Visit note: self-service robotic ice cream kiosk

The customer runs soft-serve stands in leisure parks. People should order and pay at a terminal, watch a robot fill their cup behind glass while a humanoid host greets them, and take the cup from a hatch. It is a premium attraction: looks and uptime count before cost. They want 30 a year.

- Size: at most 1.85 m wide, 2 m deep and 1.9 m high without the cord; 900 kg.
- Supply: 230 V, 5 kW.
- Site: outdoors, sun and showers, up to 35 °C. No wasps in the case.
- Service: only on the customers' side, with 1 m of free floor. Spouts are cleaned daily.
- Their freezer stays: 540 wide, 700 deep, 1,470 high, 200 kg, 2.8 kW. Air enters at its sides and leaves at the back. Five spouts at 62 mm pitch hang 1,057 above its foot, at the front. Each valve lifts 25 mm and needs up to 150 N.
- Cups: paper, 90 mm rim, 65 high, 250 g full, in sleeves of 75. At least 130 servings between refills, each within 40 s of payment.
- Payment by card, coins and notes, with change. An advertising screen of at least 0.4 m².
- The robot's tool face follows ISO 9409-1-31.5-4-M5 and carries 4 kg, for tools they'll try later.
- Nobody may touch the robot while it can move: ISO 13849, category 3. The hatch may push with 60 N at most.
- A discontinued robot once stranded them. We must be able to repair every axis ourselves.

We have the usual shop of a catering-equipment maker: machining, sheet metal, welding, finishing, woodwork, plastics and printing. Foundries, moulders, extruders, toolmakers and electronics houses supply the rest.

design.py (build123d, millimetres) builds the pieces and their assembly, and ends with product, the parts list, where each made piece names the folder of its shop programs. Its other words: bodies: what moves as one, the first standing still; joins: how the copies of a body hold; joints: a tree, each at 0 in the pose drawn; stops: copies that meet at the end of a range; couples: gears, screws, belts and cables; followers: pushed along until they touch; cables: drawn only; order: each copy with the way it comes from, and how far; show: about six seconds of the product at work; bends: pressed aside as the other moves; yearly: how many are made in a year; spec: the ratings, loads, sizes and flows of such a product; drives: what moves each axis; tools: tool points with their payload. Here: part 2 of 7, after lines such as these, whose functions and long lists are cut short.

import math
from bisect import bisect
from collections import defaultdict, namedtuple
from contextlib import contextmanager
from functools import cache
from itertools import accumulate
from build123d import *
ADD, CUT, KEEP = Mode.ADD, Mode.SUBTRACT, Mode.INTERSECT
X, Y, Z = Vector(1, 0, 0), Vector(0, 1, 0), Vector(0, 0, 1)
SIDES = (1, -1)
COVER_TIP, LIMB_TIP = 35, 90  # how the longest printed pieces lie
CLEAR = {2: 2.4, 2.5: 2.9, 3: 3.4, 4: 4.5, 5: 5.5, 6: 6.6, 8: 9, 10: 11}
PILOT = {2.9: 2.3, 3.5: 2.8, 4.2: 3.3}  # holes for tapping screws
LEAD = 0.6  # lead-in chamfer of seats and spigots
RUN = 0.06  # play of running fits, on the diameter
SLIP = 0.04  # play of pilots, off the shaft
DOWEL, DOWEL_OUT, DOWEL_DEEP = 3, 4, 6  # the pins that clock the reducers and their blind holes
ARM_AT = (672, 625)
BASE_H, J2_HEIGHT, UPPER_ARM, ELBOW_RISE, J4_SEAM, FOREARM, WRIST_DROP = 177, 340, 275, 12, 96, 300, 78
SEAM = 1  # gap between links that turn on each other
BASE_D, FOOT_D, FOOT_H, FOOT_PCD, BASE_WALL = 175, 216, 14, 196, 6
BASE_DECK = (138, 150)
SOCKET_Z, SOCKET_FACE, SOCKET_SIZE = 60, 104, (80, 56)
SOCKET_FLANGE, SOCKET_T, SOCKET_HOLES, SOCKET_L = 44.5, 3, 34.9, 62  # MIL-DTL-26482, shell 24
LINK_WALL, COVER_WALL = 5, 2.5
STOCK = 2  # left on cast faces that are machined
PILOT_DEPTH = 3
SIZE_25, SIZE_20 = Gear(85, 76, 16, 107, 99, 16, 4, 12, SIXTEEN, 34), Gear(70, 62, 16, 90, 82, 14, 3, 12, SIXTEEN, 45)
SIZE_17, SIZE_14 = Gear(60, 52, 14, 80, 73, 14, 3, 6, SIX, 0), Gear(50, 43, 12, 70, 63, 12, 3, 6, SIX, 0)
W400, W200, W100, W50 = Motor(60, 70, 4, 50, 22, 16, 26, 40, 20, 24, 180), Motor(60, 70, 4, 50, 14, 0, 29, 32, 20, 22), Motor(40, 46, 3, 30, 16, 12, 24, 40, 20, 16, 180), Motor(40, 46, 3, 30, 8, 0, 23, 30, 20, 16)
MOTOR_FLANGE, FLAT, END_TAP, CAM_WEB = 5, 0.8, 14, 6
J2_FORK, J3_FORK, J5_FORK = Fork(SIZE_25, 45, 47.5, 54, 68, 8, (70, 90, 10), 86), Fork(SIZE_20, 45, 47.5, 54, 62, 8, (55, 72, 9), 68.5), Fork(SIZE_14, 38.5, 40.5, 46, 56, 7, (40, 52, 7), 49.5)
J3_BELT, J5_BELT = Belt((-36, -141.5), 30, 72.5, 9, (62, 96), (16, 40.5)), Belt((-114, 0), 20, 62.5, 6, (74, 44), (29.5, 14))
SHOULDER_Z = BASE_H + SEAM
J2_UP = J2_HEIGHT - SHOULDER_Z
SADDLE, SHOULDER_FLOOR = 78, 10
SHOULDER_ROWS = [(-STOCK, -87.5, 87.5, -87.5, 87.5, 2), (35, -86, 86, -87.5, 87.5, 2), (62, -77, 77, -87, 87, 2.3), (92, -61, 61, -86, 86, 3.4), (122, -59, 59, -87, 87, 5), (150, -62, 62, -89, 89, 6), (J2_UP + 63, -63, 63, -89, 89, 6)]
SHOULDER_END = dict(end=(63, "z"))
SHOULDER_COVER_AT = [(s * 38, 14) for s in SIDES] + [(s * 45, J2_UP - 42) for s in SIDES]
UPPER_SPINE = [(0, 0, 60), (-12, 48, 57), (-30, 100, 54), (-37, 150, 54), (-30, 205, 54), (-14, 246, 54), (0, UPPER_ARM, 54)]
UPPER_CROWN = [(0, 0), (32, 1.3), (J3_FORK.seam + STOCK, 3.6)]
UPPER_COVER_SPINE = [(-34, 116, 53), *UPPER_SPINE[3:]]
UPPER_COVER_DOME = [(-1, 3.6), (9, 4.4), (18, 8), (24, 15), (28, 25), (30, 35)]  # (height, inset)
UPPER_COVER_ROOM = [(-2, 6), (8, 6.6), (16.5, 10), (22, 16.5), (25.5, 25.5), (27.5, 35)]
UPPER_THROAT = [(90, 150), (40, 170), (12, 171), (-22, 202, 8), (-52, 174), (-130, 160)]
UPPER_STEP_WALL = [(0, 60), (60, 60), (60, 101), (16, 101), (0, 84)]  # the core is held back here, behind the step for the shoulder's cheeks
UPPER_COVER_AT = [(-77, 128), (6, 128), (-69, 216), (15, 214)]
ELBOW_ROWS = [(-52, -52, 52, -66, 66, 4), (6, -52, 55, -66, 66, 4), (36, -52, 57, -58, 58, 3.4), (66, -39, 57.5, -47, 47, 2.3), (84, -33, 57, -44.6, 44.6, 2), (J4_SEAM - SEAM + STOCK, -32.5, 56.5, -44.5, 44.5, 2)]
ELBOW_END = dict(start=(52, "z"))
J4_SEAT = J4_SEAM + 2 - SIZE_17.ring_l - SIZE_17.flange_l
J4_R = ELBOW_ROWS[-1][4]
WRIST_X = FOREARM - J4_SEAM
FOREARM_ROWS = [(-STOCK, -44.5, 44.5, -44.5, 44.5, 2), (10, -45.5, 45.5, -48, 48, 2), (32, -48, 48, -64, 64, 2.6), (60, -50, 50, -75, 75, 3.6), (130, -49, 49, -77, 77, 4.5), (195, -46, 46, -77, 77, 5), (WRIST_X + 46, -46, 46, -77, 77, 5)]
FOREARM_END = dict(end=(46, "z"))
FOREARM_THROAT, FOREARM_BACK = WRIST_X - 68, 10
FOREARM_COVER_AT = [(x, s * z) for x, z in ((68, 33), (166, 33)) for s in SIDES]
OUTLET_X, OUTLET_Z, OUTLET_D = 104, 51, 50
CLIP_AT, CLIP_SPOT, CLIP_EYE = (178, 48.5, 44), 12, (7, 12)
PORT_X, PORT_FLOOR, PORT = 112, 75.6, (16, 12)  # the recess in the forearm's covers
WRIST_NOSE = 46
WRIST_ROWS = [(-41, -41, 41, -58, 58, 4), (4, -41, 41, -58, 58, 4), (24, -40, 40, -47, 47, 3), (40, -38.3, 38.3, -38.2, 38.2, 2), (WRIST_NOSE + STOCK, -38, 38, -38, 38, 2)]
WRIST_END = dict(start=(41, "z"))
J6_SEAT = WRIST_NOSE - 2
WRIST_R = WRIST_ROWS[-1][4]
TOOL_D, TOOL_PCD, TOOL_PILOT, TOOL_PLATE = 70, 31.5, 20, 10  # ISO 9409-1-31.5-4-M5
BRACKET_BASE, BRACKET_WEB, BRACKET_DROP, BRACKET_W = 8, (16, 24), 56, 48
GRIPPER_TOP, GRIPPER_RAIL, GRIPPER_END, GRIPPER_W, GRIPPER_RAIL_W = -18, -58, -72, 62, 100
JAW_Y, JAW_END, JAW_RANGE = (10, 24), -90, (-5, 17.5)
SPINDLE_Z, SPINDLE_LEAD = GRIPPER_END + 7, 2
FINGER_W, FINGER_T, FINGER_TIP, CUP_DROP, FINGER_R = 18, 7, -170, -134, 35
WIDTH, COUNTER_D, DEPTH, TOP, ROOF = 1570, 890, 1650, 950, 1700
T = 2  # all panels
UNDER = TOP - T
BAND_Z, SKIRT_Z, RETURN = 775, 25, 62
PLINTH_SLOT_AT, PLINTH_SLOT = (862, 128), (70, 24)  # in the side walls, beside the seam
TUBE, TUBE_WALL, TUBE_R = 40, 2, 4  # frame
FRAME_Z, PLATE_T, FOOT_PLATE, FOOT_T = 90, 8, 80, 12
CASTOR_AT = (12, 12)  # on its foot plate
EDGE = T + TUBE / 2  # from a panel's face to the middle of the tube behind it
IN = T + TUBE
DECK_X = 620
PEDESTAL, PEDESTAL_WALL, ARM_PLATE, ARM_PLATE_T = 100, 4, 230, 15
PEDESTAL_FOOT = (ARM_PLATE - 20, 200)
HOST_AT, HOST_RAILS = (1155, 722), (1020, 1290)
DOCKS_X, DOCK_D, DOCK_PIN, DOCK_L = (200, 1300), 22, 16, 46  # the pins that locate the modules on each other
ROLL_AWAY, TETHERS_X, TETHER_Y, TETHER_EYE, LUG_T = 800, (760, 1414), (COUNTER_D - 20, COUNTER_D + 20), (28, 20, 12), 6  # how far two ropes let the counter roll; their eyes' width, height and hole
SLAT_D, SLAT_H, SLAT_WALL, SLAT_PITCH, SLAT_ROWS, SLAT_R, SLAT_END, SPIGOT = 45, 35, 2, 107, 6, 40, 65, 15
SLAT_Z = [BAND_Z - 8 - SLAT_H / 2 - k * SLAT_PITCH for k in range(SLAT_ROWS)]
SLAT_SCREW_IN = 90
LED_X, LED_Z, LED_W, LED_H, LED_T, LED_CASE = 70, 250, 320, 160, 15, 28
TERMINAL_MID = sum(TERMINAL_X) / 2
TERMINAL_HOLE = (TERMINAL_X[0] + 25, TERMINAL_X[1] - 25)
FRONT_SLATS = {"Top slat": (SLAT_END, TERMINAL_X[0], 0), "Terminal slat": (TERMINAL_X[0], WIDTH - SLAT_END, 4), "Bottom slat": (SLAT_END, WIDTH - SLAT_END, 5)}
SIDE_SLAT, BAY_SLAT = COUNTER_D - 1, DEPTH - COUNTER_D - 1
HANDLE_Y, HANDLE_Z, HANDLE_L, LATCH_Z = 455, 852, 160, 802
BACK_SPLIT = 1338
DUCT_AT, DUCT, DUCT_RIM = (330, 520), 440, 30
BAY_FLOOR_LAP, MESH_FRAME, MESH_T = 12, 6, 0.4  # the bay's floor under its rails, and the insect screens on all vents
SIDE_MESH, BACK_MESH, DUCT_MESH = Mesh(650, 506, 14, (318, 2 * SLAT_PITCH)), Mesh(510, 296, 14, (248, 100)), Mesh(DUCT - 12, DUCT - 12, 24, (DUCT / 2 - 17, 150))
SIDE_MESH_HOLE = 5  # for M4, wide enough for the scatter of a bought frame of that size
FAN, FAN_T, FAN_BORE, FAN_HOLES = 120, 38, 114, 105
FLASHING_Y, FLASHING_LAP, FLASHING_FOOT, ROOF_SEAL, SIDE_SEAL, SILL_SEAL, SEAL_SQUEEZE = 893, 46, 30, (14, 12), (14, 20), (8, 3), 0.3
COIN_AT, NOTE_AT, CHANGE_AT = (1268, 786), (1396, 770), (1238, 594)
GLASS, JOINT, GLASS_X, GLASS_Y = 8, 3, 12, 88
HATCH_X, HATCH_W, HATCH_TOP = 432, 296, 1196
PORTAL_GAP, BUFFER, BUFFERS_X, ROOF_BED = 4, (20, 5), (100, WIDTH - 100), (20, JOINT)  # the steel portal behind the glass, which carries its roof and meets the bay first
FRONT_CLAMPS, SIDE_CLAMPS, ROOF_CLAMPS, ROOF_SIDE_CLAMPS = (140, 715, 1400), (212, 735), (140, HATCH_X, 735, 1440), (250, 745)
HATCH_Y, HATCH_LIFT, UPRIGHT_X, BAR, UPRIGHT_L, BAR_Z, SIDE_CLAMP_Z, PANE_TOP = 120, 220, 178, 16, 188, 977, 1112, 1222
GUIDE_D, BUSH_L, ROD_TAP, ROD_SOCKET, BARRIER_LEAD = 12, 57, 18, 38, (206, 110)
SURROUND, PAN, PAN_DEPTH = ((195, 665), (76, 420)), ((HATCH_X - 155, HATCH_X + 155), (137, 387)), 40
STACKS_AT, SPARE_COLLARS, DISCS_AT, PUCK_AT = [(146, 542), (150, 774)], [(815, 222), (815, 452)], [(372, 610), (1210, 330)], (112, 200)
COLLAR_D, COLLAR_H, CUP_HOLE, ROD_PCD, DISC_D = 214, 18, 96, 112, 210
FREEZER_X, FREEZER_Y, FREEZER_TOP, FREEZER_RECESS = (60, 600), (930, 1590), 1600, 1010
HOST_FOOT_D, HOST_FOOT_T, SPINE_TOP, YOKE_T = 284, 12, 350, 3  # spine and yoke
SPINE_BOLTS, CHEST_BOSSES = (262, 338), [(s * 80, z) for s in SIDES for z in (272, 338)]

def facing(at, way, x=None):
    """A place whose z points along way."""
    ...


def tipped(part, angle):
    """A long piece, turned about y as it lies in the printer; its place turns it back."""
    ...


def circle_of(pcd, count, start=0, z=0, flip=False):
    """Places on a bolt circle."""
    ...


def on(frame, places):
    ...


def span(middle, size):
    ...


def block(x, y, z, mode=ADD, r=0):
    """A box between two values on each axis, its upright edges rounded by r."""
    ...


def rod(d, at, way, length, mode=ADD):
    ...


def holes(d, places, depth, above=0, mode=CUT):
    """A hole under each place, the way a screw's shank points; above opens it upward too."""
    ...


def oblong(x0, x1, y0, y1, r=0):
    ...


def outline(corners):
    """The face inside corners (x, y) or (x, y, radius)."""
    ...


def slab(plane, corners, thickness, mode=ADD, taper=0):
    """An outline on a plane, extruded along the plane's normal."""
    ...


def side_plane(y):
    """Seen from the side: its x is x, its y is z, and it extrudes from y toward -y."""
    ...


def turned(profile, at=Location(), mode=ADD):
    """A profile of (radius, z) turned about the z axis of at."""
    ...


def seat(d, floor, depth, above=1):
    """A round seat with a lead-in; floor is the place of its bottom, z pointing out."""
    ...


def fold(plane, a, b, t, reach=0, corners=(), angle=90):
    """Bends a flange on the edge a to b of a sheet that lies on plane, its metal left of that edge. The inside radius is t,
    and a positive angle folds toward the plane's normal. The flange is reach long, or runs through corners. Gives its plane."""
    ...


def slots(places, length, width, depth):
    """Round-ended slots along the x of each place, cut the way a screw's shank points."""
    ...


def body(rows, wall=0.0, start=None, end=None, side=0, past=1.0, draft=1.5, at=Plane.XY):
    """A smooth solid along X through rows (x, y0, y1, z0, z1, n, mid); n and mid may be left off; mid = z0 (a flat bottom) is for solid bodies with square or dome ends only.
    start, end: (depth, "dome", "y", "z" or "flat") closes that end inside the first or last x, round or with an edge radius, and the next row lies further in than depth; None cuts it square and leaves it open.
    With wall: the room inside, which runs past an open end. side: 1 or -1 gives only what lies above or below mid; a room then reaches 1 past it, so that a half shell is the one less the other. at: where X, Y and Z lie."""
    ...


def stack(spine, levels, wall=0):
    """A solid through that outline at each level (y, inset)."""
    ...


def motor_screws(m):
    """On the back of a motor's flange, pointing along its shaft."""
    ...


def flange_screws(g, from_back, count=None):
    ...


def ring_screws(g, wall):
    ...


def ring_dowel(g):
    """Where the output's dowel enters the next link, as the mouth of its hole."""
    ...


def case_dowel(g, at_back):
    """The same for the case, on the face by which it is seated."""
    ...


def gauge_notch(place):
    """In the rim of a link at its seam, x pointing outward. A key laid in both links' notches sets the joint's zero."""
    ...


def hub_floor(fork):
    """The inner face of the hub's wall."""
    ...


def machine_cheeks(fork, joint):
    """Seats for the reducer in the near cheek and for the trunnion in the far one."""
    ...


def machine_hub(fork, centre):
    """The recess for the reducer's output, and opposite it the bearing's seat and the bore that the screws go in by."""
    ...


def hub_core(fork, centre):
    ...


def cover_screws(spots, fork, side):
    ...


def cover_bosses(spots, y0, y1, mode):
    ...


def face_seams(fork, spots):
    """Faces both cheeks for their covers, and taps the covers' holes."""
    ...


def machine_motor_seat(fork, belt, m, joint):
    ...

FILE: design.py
def side_cover(skin, room, fork, spots, side=1):
    """A shell from the seam outward, with a boss and a sunk hole for each screw. It has no gasket, as the arm stands in the case"""
    with BuildPart() as hollow:
        add(room)
        cover_bosses(spots, -200, 200, CUT)
    with BuildPart() as cover:
        add(skin)
        block(span(0, 900), (side * fork.seam, side * 200), span(0, 900), KEEP)
        add(hollow.part, mode=CUT)
        holes(CLEAR[3], cover_screws(spots, fork, side), 4)
        holes(6.4, cover_screws(spots, fork, side), 0, 40)
    return cover.part


# ======================================================================================================
# Arm: castings and covers. A casting is its form less its core, then machined.
# ======================================================================================================
UPWARD = Plane((0, 0, 0), x_dir=Z, z_dir=Y)
FORWARD = Plane((0, 0, 0), x_dir=X, z_dir=-Y)
DOWNWARD = Plane((0, 0, 0), x_dir=-Z, z_dir=-Y)
J1_REDUCER = Pos(0, 0, SHOULDER_Z + 2 - SIZE_25.ring_l)
J2_AT, J3_AT, J5_AT = Pos(0, 0, J2_UP), Pos(0, 0, UPPER_ARM), Pos(WRIST_X, 0, 0)
J4_REDUCER = facing((J4_SEAT + SIZE_17.flange_l, 0, ELBOW_RISE), X)
J6_REDUCER = facing((0, 0, -J6_SEAT - SIZE_14.flange_l), -Z)
J2_MOTOR = facing((0, hub_floor(J2_FORK), 0), Y)
FOOT_SCREWS = circle_of(FOOT_PCD, 4, 45, FOOT_H)
FOOT_DOWELS = circle_of(FOOT_PCD, 2, 90, FOOT_H)
SOCKET_SCREWS = [facing((-SOCKET_FACE - SOCKET_T, a * SOCKET_HOLES / 2, SOCKET_Z + b * SOCKET_HOLES / 2), -X) for a in SIDES for b in SIDES]
BASE_NOTCH, SHOULDER_NOTCH = Pos(BASE_D / 2, 0, BASE_H), facing((BASE_D / 2, 0, 0), -Z)
ELBOW_NOTCH, FOREARM_NOTCH = facing((J4_SEAM - SEAM, 0, ELBOW_RISE + J4_R), X, Z), facing((0, 0, J4_R), -X, Z)
WRIST_NOTCH, TOOL_NOTCH = facing((0, -WRIST_R, -WRIST_NOSE), -Z, -Y), facing((0, -TOOL_D / 2, 0), -Z, -Y)
SHOULDER_DOWEL, FOREARM_DOWEL = on(Pos(0, 0, -SHOULDER_Z) * J1_REDUCER, ring_dowel(SIZE_25)), on(Pos(-J4_SEAM, 0, -ELBOW_RISE) * J4_REDUCER, ring_dowel(SIZE_17))
CLIP_SCREW = Pos(CLIP_AT) * Pos(0, 0, 1.5)
SADDLE_SCREWS = [Pos(s * 53, 0, SADDLE + 2) for s in SIDES]
BASE_EARTH, SHOULDER_EARTH = facing((-67, 0, BASE_DECK[0]), -Z), facing((24, -J2_FORK.floor - PILOT_DEPTH, 99), -Y)  # earth screws, on bare metal
BASE_EARTH_L, SHOULDER_EARTH_L, EARTH_LUG = BASE_DECK[1] + 1 - BASE_DECK[0], J2_FORK.floor + PILOT_DEPTH - J2_FORK.gap, (4.3, 9, 1.5)
THROAT_SCREWS = [facing((FOREARM_THROAT + 2, 0, s * 36), X) for s in SIDES]
OUTLET_SCREWS = on(Pos(OUTLET_X, 0, OUTLET_Z + 3), circle_of(38, 2, 90))


def crowned(x, z, half, draft=2):
    """A block x by z that narrows from the parting at y = 0 to each side."""
    lean = half * math.tan(math.radians(draft))
    for side in SIDES:
        loft([side_plane(0) * outline(oblong(*x, *z, 8)), side_plane(side * half) * outline(oblong(x[0] + lean, x[1] - lean, z[0] + lean, z[1] - lean, 8))])


@cache
def base_form():
    with BuildPart() as form:
        turned([(0, -STOCK), (FOOT_D / 2, -STOCK), (FOOT_D / 2, FOOT_H + STOCK), (BASE_D / 2, FOOT_H + STOCK), (BASE_D / 2, BASE_H + STOCK), (0, BASE_H + STOCK)])
        crowned((-SOCKET_FACE - STOCK - 1, -40), span(SOCKET_Z, SOCKET_SIZE[1] + 4), SOCKET_SIZE[0] / 2)
    return form.part


@cache
def base_core():
    inside, neck, (low, high) = BASE_D / 2 - BASE_WALL, 40, BASE_DECK
    with BuildPart() as core:
        turned([(0, -STOCK), (inside, -STOCK), (inside, low, 8), (neck, low), (neck, high + 1), (inside, high + 1, 5), (inside, BASE_H + STOCK), (0, BASE_H + STOCK)])
        rod(40, (-60, 0, SOCKET_Z), -X, SOCKET_FACE + STOCK - 59)
    return core.part


def make_arm_base():
    with BuildPart() as base:
        add(base_form())
        add(base_core(), mode=CUT)
        block((-SOCKET_FACE - 20, 200), span(0, 400), (0, BASE_H), KEEP)
        block((-SOCKET_FACE - 20, -SOCKET_FACE), span(0, 200), span(SOCKET_Z, 80), CUT)
        turned(oblong(BASE_D / 2, FOOT_D, FOOT_H, FOOT_H + 8), mode=CUT)
        holes(CLEAR[10], FOOT_SCREWS, FOOT_H)
        seat(SIZE_25.flange, J1_REDUCER * Pos(0, 0, -SIZE_25.flange_l), PILOT_DEPTH)
        rod(84, (0, 0, BASE_DECK[0] - 1), Z, 20, CUT)
        holes(4, on(J1_REDUCER, flange_screws(SIZE_25, False)), SIZE_25.flange_l + 11)
        holes(DOWEL, on(J1_REDUCER, case_dowel(SIZE_25, True)), 11)
        holes(6, FOOT_DOWELS, FOOT_H)
        holes(3, SOCKET_SCREWS, SOCKET_T + 12)
        holes(4, [BASE_EARTH], BASE_EARTH_L)
        gauge_notch(BASE_NOTCH)
    return base.part


def make_base_socket():
    """Round bayonet connector for the motors' power and signals, with its plug."""
    face = facing((0, 0, 0), -X)
    with BuildPart() as socket:
        slab(Plane(face), oblong(*span(0, SOCKET_FLANGE), *span(0, SOCKET_FLANGE), 4), SOCKET_T)
        turned([(0, 0), (19, 0), (19, 14), (21, 14), (21, 32), (18, 32), (18, 48), (11, 54), (11, SOCKET_L), (0, SOCKET_L)], face)
        holes(CLEAR[3], on(Pos(SOCKET_FACE, 0, -SOCKET_Z), SOCKET_SCREWS), SOCKET_T)
    return socket.part


@cache
def shoulder_skin(wall=0):
    return body(SHOULDER_ROWS, wall, at=UPWARD, **SHOULDER_END)


@cache
def shoulder_form():
    with BuildPart() as form:
        add(shoulder_skin())
        block(span(0, 400), span(0, 2 * (J2_FORK.seam + STOCK)), span(0, 600), KEEP)
    return form.part


@cache
def shoulder_core():
    f, outer = J2_FORK, J2_FORK.seam + STOCK
    with BuildPart() as core:
        add(shoulder_skin(LINK_WALL + 1))
        block(span(0, 400), span(0, 2 * (f.floor - 1)), (SHOULDER_FLOOR + STOCK, SADDLE - 7), KEEP)
        rod(56, (0, 0, -STOCK), Z, 20)
        rod(90, (0, 0, SADDLE - 10), Z, 12)
        block(span(0, 200), span(0, 2 * f.gap), (SADDLE, 240))
        rod(f.bearing[1] - 3, (0, -outer, J2_UP), Y, 2 * outer)
        for side in SIDES:
            rod(f.gear.flange - 2 * STOCK, (0, side * (f.floor + PILOT_DEPTH), J2_UP), Y * side, outer - f.floor - PILOT_DEPTH)
            slab(side_plane(side * outer), [(-44, 26, 6), (44, 26, 6), (44, 58, 20), (33, 90, 20), (33, J2_UP), (-33, J2_UP), (-33, 90, 20), (-44, 58, 20)], side * (outer - f.floor - PILOT_DEPTH))
        slab(side_plane(outer), oblong(-30, 30, 28, 62, 10), 2 * outer)  # windows for the harness
    return core.part


def make_shoulder():
    with BuildPart() as shoulder:
        add(shoulder_form())
        add(shoulder_core(), mode=CUT)
        block(span(0, 400), span(0, 400), (-10, 0), CUT)
        face_seams(J2_FORK, SHOULDER_COVER_AT)
        machine_cheeks(J2_FORK, J2_AT)
        seat(SIZE_25.ring, facing((0, 0, 2), -Z), 2)
        rod(60, (0, 0, 0), Z, SHOULDER_FLOOR, CUT)
        rod(88, (0, 0, SHOULDER_FLOOR), Z, 4, CUT)
        holes(CLEAR[4], on(Pos(0, 0, -SHOULDER_Z) * J1_REDUCER, ring_screws(SIZE_25, SHOULDER_FLOOR - 2)), SHOULDER_FLOOR)
        holes(3, SADDLE_SCREWS, 11)
        holes(4, [SHOULDER_EARTH], SHOULDER_EARTH_L)
        holes(DOWEL, SHOULDER_DOWEL, SHOULDER_FLOOR - 2)
        gauge_notch(SHOULDER_NOTCH)
    return shoulder.part


@cache
def make_shoulder_cover():
    with BuildPart() as room:
        add(shoulder_skin(COVER_WALL))
        block(span(0, 400), span(0, 400), (-10, COVER_WALL), CUT)
    with BuildPart() as cover:
        add(side_cover(shoulder_skin(), room.part, J2_FORK, SHOULDER_COVER_AT))
        block(span(0, 400), span(0, 400), (-10, 0), CUT)
    return cover.part


def make_saddle_lid():
    with BuildPart() as lid:
        block(span(0, 120), span(0, 92), (SADDLE, SADDLE + 2), r=40)
        holes(CLEAR[3], SADDLE_SCREWS, 2)
    return lid.part


@cache
def upper_arm_skin(wall=0):
    half = stack(UPPER_SPINE, UPPER_CROWN, wall)
    return half.fuse(half.mirror(Plane.XZ))


@cache
def upper_arm_form():
    """Narrow between the shoulder's cheeks, and wide under its own covers."""
    (x, z, r), outer = UPPER_COVER_SPINE[0], J3_FORK.seam + STOCK
    with BuildPart() as step:
        slab(side_plane(outer + 1), [(-150, -100), (150, -100), (150, z - 30), (-150, z - 10)], outer + 1 - J2_FORK.hub)
        turned([(0, 0), (r + 3, 0), (r - 1, outer + 2 - J2_FORK.hub), (0, outer + 2 - J2_FORK.hub)], facing((x, J2_FORK.hub, z), Y), CUT)
    with BuildPart() as form:
        add(upper_arm_skin())
        add([step.part, step.part.mirror(Plane.XZ)], mode=CUT)
    return form.part


@cache
def upper_arm_core():
    f, outer = J3_FORK, J3_FORK.seam + STOCK
    with BuildPart() as pocket:
        add(stack(UPPER_COVER_SPINE, [(f.floor + PILOT_DEPTH, 11), (outer, 10.5)]))
        cover_bosses(UPPER_COVER_AT, 0, 100, CUT)
    mx, mz = J3_BELT.motor[0], UPPER_ARM + J3_BELT.motor[1]
    with BuildPart() as core:
        add(upper_arm_skin(LINK_WALL + 1))
        slab(Plane.YZ.offset(-150), [(-31, -70), (28, -70), (28, 46), (39, 54), (39, 78), (46, 92), (46, 240), (-46, 240), (-46, 92), (-39, 78), (-39, 56), (-31, 50)], 300, KEEP)
        slab(side_plane(70), [(90, -70), *[(c[0], c[1] - 6) for c in UPPER_THROAT], (-130, -70)], 140, KEEP)
        for y in (50, -40):
            slab(side_plane(y), UPPER_STEP_WALL, 10, CUT)
        hub_core(J2_FORK, W400.pilot)
        slab(side_plane(f.gap), [*UPPER_THROAT, (-130, 350), (90, 350)], 2 * f.gap)
        rod(f.bearing[1] - 3, (0, -outer, UPPER_ARM), Y, 2 * outer)
        slab(side_plane(outer), oblong(*span(mx, W200.side - 2), *span(mz, W200.side - 2), 8), 2 * outer)
        add([pocket.part, pocket.part.mirror(Plane.XZ)])
    return core.part


def make_upper_arm():
    with BuildPart() as arm:
        add(upper_arm_form())
        add(upper_arm_core(), mode=CUT)
        face_seams(J3_FORK, UPPER_COVER_AT)
        machine_cheeks(J3_FORK, J3_AT)
        machine_motor_seat(J3_FORK, J3_BELT, W200, J3_AT)
        machine_hub(J2_FORK, W400.pilot)
        holes(4, on(J2_MOTOR, motor_screws(W400)), MOTOR_FLANGE + J2_FORK.wall + 0.5)
    return arm.part


def make_upper_arm_cover(side):
    skin, room = ([(side * (J3_FORK.seam + up), inset) for up, inset in dome] for dome in (UPPER_COVER_DOME, UPPER_COVER_ROOM))
    return tipped(side_cover(stack(UPPER_COVER_SPINE, skin), stack(UPPER_COVER_SPINE, room), J3_FORK, UPPER_COVER_AT, side), COVER_TIP)


@cache
def elbow_form():
    with BuildPart() as form:
        add(body(ELBOW_ROWS, at=FORWARD, **ELBOW_END))
        block(span(0, 400), span(0, 2 * J3_FORK.hub), span(0, 400), KEEP)
    return form.part


@cache
def elbow_core():
    with BuildPart() as core:
        add(body(ELBOW_ROWS, LINK_WALL + 0.5, at=FORWARD, **ELBOW_END))
        block((-60, J4_SEAT - 10), (J3_FORK.bearing[2] + 3 - J3_FORK.hub, hub_floor(J3_FORK) - STOCK), span(0, 200), KEEP)
        hub_core(J3_FORK, 40)
        turned([(0, -20), (26, -20), (26, -STOCK), (26, STOCK), (SIZE_17.flange / 2 - STOCK, STOCK), (SIZE_17.flange / 2 - STOCK, 27), (0, 27)], facing((J4_SEAT, 0, ELBOW_RISE), X))
    return core.part


def make_elbow():
    with BuildPart() as elbow:
        add(elbow_form())
        add(elbow_core(), mode=CUT)
        block((J4_SEAM - SEAM, 200), span(0, 200), span(0, 200), CUT)
        machine_hub(J3_FORK, 40)
        seat(SIZE_17.flange, facing((J4_SEAT, 0, ELBOW_RISE), X), J4_SEAM - SEAM - J4_SEAT)
        rod(56, (J4_SEAT, 0, ELBOW_RISE), -X, 12, CUT)
        holes(3, on(J4_REDUCER, flange_screws(SIZE_17, False)), SIZE_17.flange_l + 9)
        holes(DOWEL, on(J4_REDUCER, case_dowel(SIZE_17, True)), DOWEL_DEEP)
        gauge_notch(ELBOW_NOTCH)
    return elbow.part


@cache
def forearm_skin(wall=0):
    return body(FOREARM_ROWS, wall, at=FORWARD, **FOREARM_END)


@cache
def forearm_form():
    with BuildPart() as form:
        add(forearm_skin())
        block(span(0, 600), span(0, 2 * (J5_FORK.seam + STOCK)), span(0, 200), KEEP)
        rod(OUTLET_D + 2, (OUTLET_X, 0, 30), Z, OUTLET_Z + STOCK - 30)
    return form.part


@cache
def forearm_core():
    f, outer = J5_FORK, J5_FORK.seam + STOCK
    mx = WRIST_X + J5_BELT.motor[0]
    with BuildPart() as core:
        add(forearm_skin(LINK_WALL + 0.5))
        block((FOREARM_BACK + STOCK, FOREARM_THROAT - 7), span(0, 2 * (f.gap - 1)), span(0, 200), KEEP)
        rod(36, (-STOCK, 0, 0), X, 20)
        rod(61, (FOREARM_THROAT - 10, 0, 0), X, 12)
        block((FOREARM_THROAT, 270), span(0, 2 * f.gap), span(0, 130))
        rod(f.bearing[1] - 3, (WRIST_X, -outer, 0), Y, 2 * outer)
        slab(side_plane(outer), oblong(*span(mx, W50.side - 2), *span(0, W50.side - 2), 8), 2 * outer)
        for side in SIDES:
            rod(f.gear.flange - 2 * STOCK, (WRIST_X, side * (f.floor + PILOT_DEPTH), 0), Y * side, outer - f.floor - PILOT_DEPTH)
            slab(side_plane(side * outer), oblong(mx - 36, WRIST_X, -26, 26, 12), side * (outer - f.floor - PILOT_DEPTH))
    return core.part


def make_forearm():
    with BuildPart() as forearm:
        add(forearm_form())
        add(forearm_core(), mode=CUT)
        block((-10, 0), span(0, 200), span(0, 200), CUT)
        rod(OUTLET_D + 6, (OUTLET_X, 0, OUTLET_Z), Z, 10, CUT)
        face_seams(J5_FORK, FOREARM_COVER_AT)
        machine_cheeks(J5_FORK, J5_AT)
        machine_motor_seat(J5_FORK, J5_BELT, W50, J5_AT)
        seat(SIZE_17.ring, facing((2, 0, 0), -X), 2)
        rod(40, (0, 0, 0), X, FOREARM_BACK, CUT)
        rod(61, (FOREARM_BACK, 0, 0), X, 4, CUT)
        holes(CLEAR[3], on(Pos(-J4_SEAM, 0, -ELBOW_RISE) * J4_REDUCER, ring_screws(SIZE_17, FOREARM_BACK - 2)), FOREARM_BACK)
        holes(3, THROAT_SCREWS, 11)
        holes(3, OUTLET_SCREWS, 14)
        rod(16, (OUTLET_X, 0, OUTLET_Z), -Z, 12, CUT)
        holes(DOWEL, FOREARM_DOWEL, FOREARM_BACK - 2)
        gauge_notch(FOREARM_NOTCH)
        rod(CLIP_SPOT, CLIP_AT, Z, 6, CUT)
        holes(3, [CLIP_SCREW], 10.5)
    return forearm.part


@cache
def make_forearm_cover():
    with BuildPart() as cover:
        add(side_cover(forearm_skin(), forearm_skin(COVER_WALL), J5_FORK, FOREARM_COVER_AT))
        slab(side_plane(PORT_FLOOR + 5), oblong(*span(PORT_X, PORT[0]), *span(0, PORT[1]), 3), 5, CUT)
    return cover.part


def make_cable_clip():
    """Holds the gripper's lead, which runs along y through its eye."""
    x, z = CLIP_EYE
    with BuildPart() as clip:
        slab(side_plane(3.5), [(-4, 0), (4.5, 0), (4.5, z), (3, z), (3, 1.5), (-4, 1.5)], 7)
        rod(8.4, (x, -3.5, z), Y, 7)
        rod(5.2, (x, -3.5, z), Y, 7, CUT)
        rod(CLEAR[3], (0, 0, 0), Z, 1.5, CUT)
    return clip.part


def make_throat_lid():
    with BuildPart() as lid:
        slab(Plane.YZ.offset(FOREARM_THROAT), oblong(*span(0, 76), *span(0, 86), 16), 2)
        holes(CLEAR[3], THROAT_SCREWS, 2)
    return lid.part


def make_tool_socket():
    """Panel socket with a straight plug, for the gripper's lead."""
    with BuildPart() as socket:
        turned([(0, 0), (OUTLET_D / 2, 0), (OUTLET_D / 2, 3), (6.5, 3), (6.5, 22), (4, 26), (0, 26)])
        holes(CLEAR[3], on(Pos(-OUTLET_X, 0, -OUTLET_Z), OUTLET_SCREWS), 3)
    return socket.part


@cache
def wrist_form():
    with BuildPart() as form:
        add(body(WRIST_ROWS, at=DOWNWARD, **WRIST_END))
        block(span(0, 200), span(0, 2 * J5_FORK.hub), span(0, 200), KEEP)
    return form.part


@cache
def wrist_core():
    with BuildPart() as core:
        add(body(WRIST_ROWS, LINK_WALL, at=DOWNWARD, **WRIST_END))
        block(span(0, 200), (J5_FORK.bearing[2] + 3 - J5_FORK.hub, hub_floor(J5_FORK) - STOCK), (10 - J6_SEAT, 50), KEEP)
        hub_core(J5_FORK, 30)
        rod(51, (0, 0, -WRIST_NOSE - STOCK), Z, 20)
    return core.part


def make_wrist():
    with BuildPart() as wrist:
        add(wrist_form())
        add(wrist_core(), mode=CUT)
        block(span(0, 200), span(0, 200), (-100, -WRIST_NOSE), CUT)
        machine_hub(J5_FORK, 30)
        seat(SIZE_14.flange, facing((0, 0, -J6_SEAT), -Z), 2)
        rod(55, (0, 0, -J6_SEAT), Z, 12, CUT)
        holes(3, on(J6_REDUCER, flange_screws(SIZE_14, False)), SIZE_14.flange_l + 9)
        holes(DOWEL, on(J6_REDUCER, case_dowel(SIZE_14, True)), DOWEL_DEEP)
        gauge_notch(WRIST_NOTCH)
    return wrist.part


TOOL_SCREWS = circle_of(TOOL_PCD, 4, 45, -BRACKET_BASE, flip=True)
TOOL_RING_SCREWS = on(Pos(0, 0, WRIST_DROP) * J6_REDUCER, ring_screws(SIZE_14, 6))
TOOL_DOWEL = facing((-TOOL_PCD / 2, 0, 0), -Z)
TOOL_RING_DOWEL = on(Pos(0, 0, WRIST_DROP) * J6_REDUCER, ring_dowel(SIZE_14))


def make_tool_flange(bore=TOOL_PILOT):
    """ISO 9409-1-31.5-4-M5; its skirt hides the screws of the last reducer."""
    r, ring, pilot, mouth, top = TOOL_D / 2, SIZE_14.ring / 2, bore / 2, TOOL_PILOT / 2 + LEAD, TOOL_PLATE + 8
    with BuildPart() as flange:
        turned([(mouth, 0), (r - 1, 0), (r, 1), (r, top - LEAD), (r - LEAD, top), (ring + LEAD, top), (ring, top - LEAD), (ring, TOOL_PLATE), (pilot, TOOL_PLATE), (pilot, mouth - pilot)])
        holes(CLEAR[3], TOOL_RING_SCREWS, 6)
        holes(6, TOOL_RING_SCREWS, 0, 5)
        holes(5, TOOL_SCREWS, BRACKET_BASE + TOOL_PLATE)
        holes(5, [TOOL_DOWEL], TOOL_PLATE)
        holes(DOWEL, TOOL_RING_DOWEL, TOOL_PLATE)
        gauge_notch(TOOL_NOTCH)
    return flange.part


# ======================================================================================================
# Gripper
# ======================================================================================================
GRIPPER_SCREWS = [facing((BRACKET_WEB[1], a * 15, z), X) for a in SIDES for z in (-28, -48)]
FINGER_SCREWS = [facing((s * 4.5, JAW_Y[1] + FINGER_T, JAW_END + 8), Y) for s in SIDES]


def make_gripper_bracket():
    with BuildPart() as bracket:
        block((-BRACKET_W / 2, BRACKET_WEB[1]), span(0, BRACKET_W), (-BRACKET_BASE, 0), r=4)
        block(BRACKET_WEB, span(0, BRACKET_W), (-BRACKET_DROP, 0))
        block((-BRACKET_W / 2, BRACKET_WEB[1]), span(0, BRACKET_W), (-BRACKET_DROP, 0), KEEP, r=4)
        rod(TOOL_PILOT - SLIP, (0, 0, 0), Z, 4)
        holes(CLEAR[5], TOOL_SCREWS, BRACKET_BASE)
        holes(5, [TOOL_DOWEL * Rot(180, 0, 0)], BRACKET_BASE)
        holes(CLEAR[4], GRIPPER_SCREWS, 8)
    return bracket.part


def make_gripper_body():
    half, travel = BRACKET_WEB[0], JAW_Y[1] + JAW_RANGE[1]
    with BuildPart() as gripper:
        block(span(0, 2 * half), span(0, GRIPPER_W), (GRIPPER_RAIL, GRIPPER_TOP), r=3)
        block(span(0, 2 * half), span(0, GRIPPER_RAIL_W), (GRIPPER_END, GRIPPER_RAIL), r=3)
        for side in SIDES:  # T-slots of the jaws
            way = (side * (JAW_Y[0] + JAW_RANGE[0]), side * travel)
            block(span(0, 24 + RUN), way, (GRIPPER_END + 4, GRIPPER_END + 10 + RUN), CUT)
            block(span(0, FINGER_W + RUN), way, (GRIPPER_END, GRIPPER_END + 4), CUT)
        rod(4 + RUN, (0, -travel - 5.05, SPINDLE_Z), Y, 2 * travel + 10.1, CUT)
        holes(4, GRIPPER_SCREWS, 18)
    return gripper.part


def make_gripper_spindle():
    """Right-handed in one jaw and left-handed in the other"""
    reach = JAW_Y[1] + JAW_RANGE[1] + 5
    with BuildPart() as spindle:
        rod(4, (0, -reach, SPINDLE_Z), Y, 2 * reach)
    return spindle.part


def make_gripper_jaw():
    with BuildPart() as jaw:
        block(span(0, 24), JAW_Y, (GRIPPER_END + 4, GRIPPER_END + 10))
        block(span(0, FINGER_W), JAW_Y, (JAW_END, GRIPPER_END + 4))
        rod(4 + RUN, (0, 0, SPINDLE_Z), Y, JAW_Y[1], CUT)
        holes(3, FINGER_SCREWS, FINGER_T + 9)
    return jaw.part


FINGER_OUTLINE = [(JAW_Y[1], GRIPPER_END - 2), (JAW_Y[1], CUP_DROP + 32, 8), (FINGER_R + 3, CUP_DROP, 40), (JAW_Y[1] - 3, FINGER_TIP + 3, 1), (JAW_Y[1] + 3, FINGER_TIP, 2),
                  (FINGER_R + FINGER_T + 3.5, CUP_DROP, 47), (JAW_Y[1] + FINGER_T, CUP_DROP + 34, 8), (JAW_Y[1] + FINGER_T, GRIPPER_END - 2)]


def make_finger():
    """Bowed to the wall of a cup."""
    with BuildPart() as finger:
        slab(Plane.YZ.offset(-FINGER_W / 2), FINGER_OUTLINE, FINGER_W)
        holes(CLEAR[3], FINGER_SCREWS, FINGER_T)
    return finger.part

# ======================================================================================================
# Frames
# ======================================================================================================
@cache
def make_tube(length, drilled=(), size=TUBE, wall=TUBE_WALL):
    """Square tube along x. drilled: (x, y, diameter, side), in its top (1) or bottom (-1) wall."""
    with BuildPart() as tube:
        with BuildSketch(Plane.YZ):
            RectangleRounded(size, size, 2 * wall)
            RectangleRounded(size - 2 * wall, size - 2 * wall, wall, mode=CUT)
        extrude(amount=length)
        for x, y, d, side in drilled:
            holes(d, [facing((x, y, side * size / 2), Z * side)], wall)
    return tube.part

def make_mitred_tube(length, both_ends):
    """Its length is that of its axis; the long side is +y."""
    start = TUBE * both_ends
    with BuildPart() as tube:
        add(make_tube(length + 2 * TUBE).moved(Pos(-TUBE, 0)))
        slab(Plane.XY.offset(-TUBE), [(start, -TUBE), (length - TUBE, -TUBE), (length + TUBE, TUBE), (-start, TUBE)], 2 * TUBE, KEEP)
    return tube.part


def bolt_holes(xs, d, y=0):
    """Each screw bears on the top wall, and goes in by a wider hole in the bottom one."""
    return tuple(hole for x in xs for hole in ((x, y, CLEAR[d], 1), (x, y, 2 * d + 1, -1)))


FREEZER_BOLTS_Y, BACK_SCREWS_Z = (1000, 1520), (180, 740, 1300)
CLAMP_RAIL_HOLES = {side: bolt_holes([y - IN for y in SIDE_CLAMPS], 6, side * (GLASS_X + GLASS / 2 - EDGE)) for side in SIDES}
BEARER_HOLES = bolt_holes([y - COUNTER_D - TUBE for y in FREEZER_BOLTS_Y], 8)
REAR_POST_HOLES = tuple((z - FRAME_Z, 0, PILOT[4.2], 1) for z in BACK_SCREWS_Z)
GEAR_SCREWS_Z = (450, 850)
GEAR_POST_HOLES = tuple((z - FRAME_Z, 0, PILOT[4.2], 1) for z in GEAR_SCREWS_Z)
SPINE_HOLES = bolt_holes([z - HOST_FOOT_T for z in SPINE_BOLTS], 5)
DOCK_HOLES = tuple((x - IN, 0, DOCK_D, side) for x in DOCKS_X for side in SIDES)
HOST_BOLTS = [Pos(0, -106, HOST_FOOT_T), *[Pos(s * 80, 92, HOST_FOOT_T) for s in SIDES]]


def make_foot_plate():
    with BuildPart() as plate:
        block(span(0, FOOT_PLATE), span(0, FOOT_PLATE), (0, FOOT_T), r=6)
        rod(12, (*CASTOR_AT, 0), Z, FOOT_T, CUT)
    return plate.part


def make_pedestal_foot():
    with BuildPart() as plate:
        block(span(0, PEDESTAL_FOOT[0]), span(0, PEDESTAL_FOOT[1]), (0, PLATE_T), r=4)
        rod(20, (0, 0, 0), Z, PLATE_T, CUT)  # vent
    return plate.part


def make_arm_plate():
    with BuildPart() as plate:
        block(span(0, ARM_PLATE), span(0, ARM_PLATE), (0, ARM_PLATE_T), r=8)
        holes(10, FOOT_SCREWS, FOOT_H, 2)
        holes(6, FOOT_DOWELS, FOOT_H, 2)
    return plate.part


def make_host_plate():
    with BuildPart() as plate:
        block(span(0, HOST_RAILS[1] - HOST_RAILS[0] - TUBE), span(0, 230), (0, PLATE_T), r=4)
        holes(6, HOST_BOLTS, HOST_FOOT_T)
        rod(26, (0, -30, 0), Z, PLATE_T, CUT)
    return plate.part


def make_castor():
    """Levelling castor of the freezer bay: a wheel, and a pad that is screwed down once, from the open front and with the back wall off. The stem is M12. Wheel and pad are drawn in one, set to stand"""
    top = FRAME_Z - FOOT_T
    with BuildPart() as castor:
        turned([(0, 0), (24, 0), (24, 8), (10, 12), (10, 30), (26, 30), (26, 40), (34, 44), (34, top), (6, top), (6, top + 15), (0, top + 15)])
        rod(50, (20, -12, 31), Y, 24)
    return castor.part


def make_swivel_castor(braked=False):
    """The counter stands on these wheels, and is held by the docking pins and the latches; rolled away, by the brakes of the rear two. Fork, wheel and pedal are drawn in one"""
    top = FRAME_Z - FOOT_T
    with BuildPart() as castor:
        turned([(0, 58), (28, 58), (28, top - 4), (18, top), (6, top), (6, top + 15), (0, top + 15)])
        slab(side_plane(16), [(-20, 60), (12, 17, 5), (28, 17, 5), (24, 60)], 32)
        block(span(0, 80), span(0, 26), (0, 55), CUT)
        rod(50, (20, -12, 25), Y, 24)
        rod(8, (20, -18, 25), Y, 36)
        if braked:
            slab(side_plane(12), [(20, 57), (46, 57), (72, 48), (73, 51), (47, 60), (20, 60)], 24)
    return castor.part


def make_tether_eye():
    wide, high, hole = TETHER_EYE
    with BuildPart() as eye:
        slab(Plane.YZ.offset(-LUG_T / 2), [(-wide / 2, 0), (wide / 2, 0), (wide / 2, high + wide / 2, 12), (-wide / 2, high + wide / 2, 12)], LUG_T)
        rod(hole, (-LUG_T / 2, 0, high), X, LUG_T, CUT)
    return eye.part


def make_dock_pin():
    """Welded into the bay's rail, whose face is z = 0; its taper finds the bush from 5 off"""
    shank = DOCK_D / 2 - 0.05
    with BuildPart() as pin:
        turned([(0, -DOCK_L), (shank - 1, -DOCK_L), (shank, 1 - DOCK_L), (shank, 0), (DOCK_PIN / 2, 0), (DOCK_PIN / 2, 24), (3, 44), (0, 44)])
    return pin.part


def make_dock_bush():
    """Welded into the counter's rail, whose face is z = 0"""
    bore, outside = DOCK_PIN / 2 + 0.15, DOCK_D / 2 - 0.05
    with BuildPart() as bush:
        turned([(bore, -DOCK_L), (outside - 1, -DOCK_L), (outside, 1 - DOCK_L), (outside, 0), (bore + 1.5, 0), (bore, -1.5)])
    return bush.part


# ======================================================================================================
# Panels
# ======================================================================================================
# All cut edges of the panels and the terminal, their slots too, are deburred and broken 0.3 on both faces with a flap wheel before folding and coating. The break isn't drawn
def slat_screws(length):
    """On a slat that runs along x with its back on y = 0; they come through the wall."""
    return [facing((x, T, 0), Y) for x in (SLAT_SCREW_IN, length - SLAT_SCREW_IN)]


def side_slat_at(side, y0, length, z):
    return Pos(0, y0 + length, z) * Rot(0, 0, -90) if side < 0 else Pos(WIDTH, y0, z) * Rot(0, 0, 90)


def side_slat_screws(side, y0, length):
    return [p for z in SLAT_Z for p in on(side_slat_at(side, y0, length, z), slat_screws(length))]


def across(side, x):
    """x from the left wall, or as far from the right one."""
    return x if side < 0 else WIDTH - x


FRONT_SLAT_SCREWS = [p for x0, x1, row in FRONT_SLATS.values() for p in on(Pos(x0, 0, SLAT_Z[row]), slat_screws(x1 - x0))]
HANDLE_SCREWS = [facing((across(s, T), HANDLE_Y + k * HANDLE_L / 2, HANDLE_Z), -X * s) for s in SIDES for k in SIDES]
LATCH_Y = (-70, -52, 52, 70)
LATCH_SCREWS = {s: [facing((across(s, -2), COUNTER_D + y, LATCH_Z), X * s) for y in LATCH_Y] for s in SIDES}
FRONT_CLAMPS_AT = [Pos(x, GLASS_Y + GLASS / 2, TOP) for x in FRONT_CLAMPS]
SIDE_CLAMPS_AT = [Pos(across(s, GLASS_X + GLASS / 2), y, TOP) * Rot(0, 0, 90) for s in SIDES for y in SIDE_CLAMPS]
ROD_SCREWS, COLLAR_SCREWS = circle_of(ROD_PCD, 3), circle_of(160, 3, 60, COLLAR_H - 7)
DISC_SCREWS = circle_of(170, 2, 90, T)
BUSH_SCREWS = [Pos(HATCH_X + s * UPRIGHT_X, HATCH_Y, TOP + T) * p for s in SIDES for p in circle_of(32, 2, 45)]
BARRIER_HOLES = [(HATCH_X + s * BARRIER_LEAD[0], BARRIER_LEAD[1]) for s in SIDES]
LEDS_AT = [(LED_X + (i + 0.5) * LED_W, -LED_CASE, LED_Z + (k + 0.5) * LED_H) for k in range(3) for i in range(3)]
LED_FIX = [facing((a * (LED_W / 2 - 12), T, b * (LED_H / 2 - 12)), Y) for a in SIDES for b in SIDES]
LED_SCREWS = [Pos(spot) * p for spot in LEDS_AT for p in LED_FIX]
SURROUND_SCREWS = [Pos(HATCH_X + s * x, y, TOP + T) for s in SIDES for x, y in ((195, 300), (213, 398))]
HOOD_FOOT_SCREWS = [facing((TERMINAL_MID + s * 120, 56, UNDER), -Z) for s in SIDES]
HOPPER_SCREWS = [facing((CHANGE_AT[0] + s * 40, 0, 470), -Y) for s in SIDES]
CAMERA_HOLE, ARM_HOLE, DECK_HOLE = (52, 120), (ARM_AT[0] + 222, ARM_AT[1]), (DECK_X + 80, DEPTH - 120)
ARM_HOLE_D, ARM_CABLE = 50, 14  # the hole passes the cable's plug, 42 across


def on_top(spots):
    return [Pos(x, y, TOP) for x, y in spots]


def make_worktop():
    """One sheet with the band folded down on three sides."""
    a, b, (h0, h1) = 2 * T + 0.5, WIDTH - 2 * T - 0.5, TERMINAL_HOLE
    plane = Plane.XY.offset(UNDER)
    with BuildPart() as top:
        slab(plane, [(2 * T, a), (a, a), (a, 2 * T), (b, 2 * T), (b, a), (WIDTH - 2 * T, a), (WIDTH - 2 * T, COUNTER_D), (2 * T, COUNTER_D)], T)
        fold(plane, (a, 2 * T), (b, 2 * T), T, angle=-90, corners=[(0.2, T, UNDER - 2 * T - 2), (0.2, T, BAND_Z), (h0, T, BAND_Z), (h0, T, 895), (h1, T, 895), (h1, T, BAND_Z), (WIDTH - 0.2, T, BAND_Z), (WIDTH - 0.2, T, UNDER - 2 * T - 2)])
        fold(plane, (2 * T, COUNTER_D), (2 * T, a), T, angle=-90, corners=[(T, COUNTER_D, BAND_Z), (T, T + 0.6, BAND_Z), (T, T + 0.6, UNDER - 2 * T - 2)])
        fold(plane, (WIDTH - 2 * T, a), (WIDTH - 2 * T, COUNTER_D), T, angle=-90, corners=[(WIDTH - T, T + 0.6, UNDER - 2 * T - 2), (WIDTH - T, T + 0.6, BAND_Z), (WIDTH - T, COUNTER_D, BAND_Z)])
        block((PAN[0][0] - 1, PAN[0][1] + 1), (PAN[1][0] - 1, PAN[1][1] + 1), (UNDER, TOP), CUT, r=1)
        holes(CUP_HOLE, on_top(STACKS_AT + SPARE_COLLARS + DISCS_AT), T)
        for place in on_top(STACKS_AT):
            holes(CLEAR[6], on(place, ROD_SCREWS), T)
        for place in on_top(STACKS_AT + SPARE_COLLARS):
            holes(PILOT[4.2], on(place, COLLAR_SCREWS), COLLAR_H)
        for place in on_top(DISCS_AT):
            holes(PILOT[2.9], on(place, DISC_SCREWS), 2 * T)
        holes(CLEAR[10], on(Pos(*ARM_AT, TOP), FOOT_SCREWS), FOOT_H + T)
        holes(8, on(Pos(*ARM_AT, TOP), FOOT_DOWELS) + on(Pos(*HOST_AT, TOP), HOST_BOLTS), FOOT_H + T)
        holes(CLEAR[6], FRONT_CLAMPS_AT + SIDE_CLAMPS_AT, T)
        holes(GUIDE_D + 1, on_top([(HATCH_X + s * UPRIGHT_X, HATCH_Y) for s in SIDES]), T)
        holes(CLEAR[4], BUSH_SCREWS, 2 * T)
        holes(PILOT[2.9], SURROUND_SCREWS, 2 * T)
        holes(CLEAR[4], HOOD_FOOT_SCREWS, T)
        holes(CLEAR[5], HANDLE_SCREWS, T)
        holes(PILOT[4.2], LATCH_SCREWS[1][:2] + LATCH_SCREWS[-1][:2], 2 * T)
        holes(ARM_HOLE_D, on_top([ARM_HOLE]), T)
        holes(26, on_top([(HOST_AT[0], HOST_AT[1] - 30)]), T)
        holes(40, on_top([PUCK_AT]), T)
        holes(10, on_top([CAMERA_HOLE]), T)
        holes(16, on_top(BARRIER_HOLES), T)
        holes(22.4, [STOP_AT, RESET_AT], T)
    return top.part


def make_side_wall(side):
    """Turns the front corner."""
    plane = Plane((across(side, 0), 0, 0), x_dir=Y * -side, z_dir=X * -side)
    y0, y1 = -side * 2 * T, -side * COUNTER_D
    with BuildPart() as wall:
        slab(plane, oblong(min(y0, y1), max(y0, y1), SKIRT_Z, BAND_Z), T)
        fold(plane, *[(y0, SKIRT_Z), (y0, BAND_Z)][::side], T, RETURN - 2 * T)
        holes(CLEAR[4], side_slat_screws(side, 0, SIDE_SLAT), T)
        slots([facing((across(side, 0), *PLINTH_SLOT_AT), X * side, Z)], *PLINTH_SLOT, T)
    return wall.part


def make_front_wall():
    h0, h1 = TERMINAL_HOLE
    with BuildPart() as wall:
        slab(side_plane(T), [(RETURN, SKIRT_Z), (WIDTH - RETURN, SKIRT_Z), (WIDTH - RETURN, BAND_Z), (h1, BAND_Z), (h1, 500, 5), (h0, 500, 5), (h0, BAND_Z), (RETURN, BAND_Z)], T)
        holes(CLEAR[4], FRONT_SLAT_SCREWS + HOPPER_SCREWS, T)
        rod(50, (LED_X + 2.5 * LED_W, 0, LED_Z + 1.5 * LED_H), Y, T, CUT)
        holes(14, on(Pos(0, LED_CASE), LED_SCREWS), T)  # for the driver
    return wall.part


def make_bay_wall():
    """Drawn as the left one; the freezer draws its air through the slots between the slats."""
    with BuildPart() as wall:
        block((0, T), (COUNTER_D + 1, DEPTH), (SKIRT_Z, ROOF))
        slots([facing((T, y, z - SLAT_PITCH / 2 + k * 18), X, Y) for z in SLAT_Z[:-1] for k in (-1, 0, 1) for y in range(1000, 1580, 90)], 70, 8, T)
        holes(CLEAR[4], side_slat_screws(-1, COUNTER_D + 1, BAY_SLAT), T)
        holes(SIDE_MESH_HOLE, on(SIDE_MESH_AT[-1], mesh_screws(SIDE_MESH, 1)), T)
        holes(PILOT[4.2], LATCH_SCREWS[-1][2:], 2 * T)
    return wall.part


BACK_SCREWS = [facing((across(s, EDGE), DEPTH, z), Y) for s in SIDES for z in BACK_SCREWS_Z]
FANS_AT = [facing((x, DEPTH - T, 1520), -Y) for x in (1200, 1380)]
FAN_SCREWS = [Pos(s * FAN_HOLES / 2, s * FAN_HOLES / 2, -T) * Rot(180, 0, 0) for s in SIDES]
FAN_GUARD_SCREWS = [Pos(s * FAN_HOLES / 2, s * FAN_HOLES / 2, FAN_T + 2 * MESH_FRAME) for s in SIDES]
SIDE_MESH_AT = {s: facing((across(s, T), 1270, (SLAT_Z[0] + SLAT_Z[-1]) / 2), X * -s) for s in SIDES}
BACK_MESH_AT, DUCT_MESH_AT = facing((1252, DEPTH, 1092), Y), facing((DUCT_AT[0], DEPTH - 2 * T, DUCT_AT[1]), -Y)
STOP_AT, INLET_AT, ISOLATOR_AT = facing((860, 0, 840), -Y), facing((760, DEPTH, 200), Y), facing((760, DEPTH, 800), Y)
EARTH_BOLT = INLET_AT * Pos(40, 0)
ISOLATOR_SCREWS = [Pos(s * 30, 0) for s in SIDES]
RESET_AT = STOP_AT * Pos(70, 0)
SERVICE_AT, WASH_AT = (facing((DECK_X + x, COUNTER_D + TUBE / 2 - T, UNDER - TUBE - 32), -Y) for x in (110, 160))


def mesh_screws(mesh, sheets):
    """They come through so many sheets into the frame."""
    return [facing((a * mesh.screws[0], b * mesh.screws[1], -sheets * T), -Z) for a in SIDES for b in SIDES]


DUCT_SCREWS, BACK_MESH_SCREWS = on(DUCT_MESH_AT, mesh_screws(DUCT_MESH, 2)), on(BACK_MESH_AT, mesh_screws(BACK_MESH, 1))


def make_mesh(mesh):
    """Insect screen in its frame. The woven wire is drawn as a sheet"""
    with BuildPart() as screen:
        block(span(0, mesh.w), span(0, mesh.h), (0, MESH_FRAME), r=3)
        block(span(0, mesh.w - 2 * mesh.rim), span(0, mesh.h - 2 * mesh.rim), (0, MESH_FRAME - MESH_T), CUT)
        holes(4, mesh_screws(mesh, 0), MESH_FRAME)
    return screen.part


def make_back_wall():
    """Cord, isolator and the grille for the freezer's exhaust"""
    with BuildPart() as wall:
        slab(side_plane(DEPTH), oblong(T + 0.5, WIDTH - T - 0.5, SKIRT_Z, BACK_SPLIT, 2), T)
        holes(CLEAR[4], BACK_SCREWS + DUCT_SCREWS + BACK_MESH_SCREWS + on(ISOLATOR_AT, ISOLATOR_SCREWS), T)
        holes(20.4, [INLET_AT], T)
        holes(CLEAR[6], [EARTH_BOLT], T)
        holes(45, [ISOLATOR_AT], T)
        slots([facing((DUCT_AT[0] + 124 * i, DEPTH, DUCT_AT[1] + 14 * k), Y) for i in (-1, 0, 1) for k in range(-13, 14)], 110, 9, T)
        slots([facing((x, DEPTH, z), Y) for x in range(1042, 1480, 70) for z in range(965, 1230, 17)], 58, 9, T)
    return wall.part


def make_duct():
    """Leads the condenser's air from the freezer's back straight out through the wall"""
    plane, (x, z) = side_plane(DEPTH - T), DUCT_AT
    with BuildPart() as duct:
        pan_sheet(plane, span(x, DUCT), span(z, DUCT), T, DEPTH - 2 * T - FREEZER_Y[1])
        slab(plane, oblong(*span(x, DUCT - 2 * DUCT_RIM), *span(z, DUCT - 2 * DUCT_RIM), 5), T, CUT)
        holes(CLEAR[4], DUCT_SCREWS, 2 * T)
    return duct.part


def make_back_panel():
    """Carries the fans"""
    with BuildPart() as panel:
        slab(side_plane(DEPTH), oblong(T + 0.5, WIDTH - T - 0.5, BACK_SPLIT + 2, ROOF), T)
        for fan in FANS_AT:
            for y, length in ((0, 112), (14, 108), (28, 96), (42, 72)):
                slots([fan * Pos(0, s * y) for s in SIDES[:1 + (y > 0)]], length, 8, T)
            holes(CLEAR[4], on(fan, FAN_SCREWS), T)
    return panel.part


def make_bay_roof():
    with BuildPart() as roof:
        block((0, WIDTH), (COUNTER_D + 1, DEPTH), (ROOF, ROOF + T), r=2)
    return roof.part


FLASHING_Z = ROOF + JOINT + GLASS + ROOF_SEAL[1] * (1 - SEAL_SQUEEZE)


def make_flashing():
    """Welded along the bay's roof; it dams the water there, and laps over the glass roof when the modules are latched"""
    plane, edge, rise = Plane.XY.offset(FLASHING_Z), FLASHING_Y - 2 * T, FLASHING_Z - ROOF - 4 * T
    with BuildPart() as flashing:
        slab(plane, oblong(0, WIDTH, edge - FLASHING_LAP, edge), T)
        riser = fold(plane, (WIDTH, edge), (0, edge), T, rise, angle=-90)
        fold(riser, (WIDTH, rise), (0, rise), T, FLASHING_FOOT)
    return flashing.part


def make_seal(size, length):
    """Rubber strip along x, stuck on z = 0. It is drawn unsqueezed, and the D profiles without their hollow"""
    wide, thick = size
    r = min(0.6 * thick, 0.45 * wide)
    with BuildPart() as strip:
        slab(Plane.YZ, [(-wide / 2, 0), (wide / 2, 0), (wide / 2, thick, r), (-wide / 2, thick, r)], length)
    return strip.part


def make_buffer():
    with BuildPart() as buffer:
        turned([(0, 0), (BUFFER[0] / 2, 0), (BUFFER[0] / 2, BUFFER[1], 3), (0, BUFFER[1])])
    return buffer.part


def make_deck():
    """Beside the freezer, level with the worktop."""
    front, back, post = COUNTER_D + 1, DEPTH - T - 1, WIDTH - IN - 1
    with BuildPart() as deck:
        slab(Plane.XY.offset(UNDER), [(DECK_X, front), (post, front), (post, front + TUBE), (WIDTH - T, front + TUBE), (WIDTH - T, back - TUBE), (post, back - TUBE), (post, back), (DECK_X, back)], T)
        holes(30, on_top([DECK_HOLE]), T)
    return deck.part


@cache
def make_slat(length):
    with BuildPart() as slat:
        with BuildSketch(Plane.YZ):
            with Locations((-SLAT_D / 2, 0)):
                Rectangle(SLAT_D, SLAT_H)
                Rectangle(SLAT_D - 2 * SLAT_WALL, SLAT_H - 2 * SLAT_WALL, mode=CUT)
        extrude(amount=length)
        holes(PILOT[4.2], slat_screws(length), T + SLAT_WALL)
    return slat.part
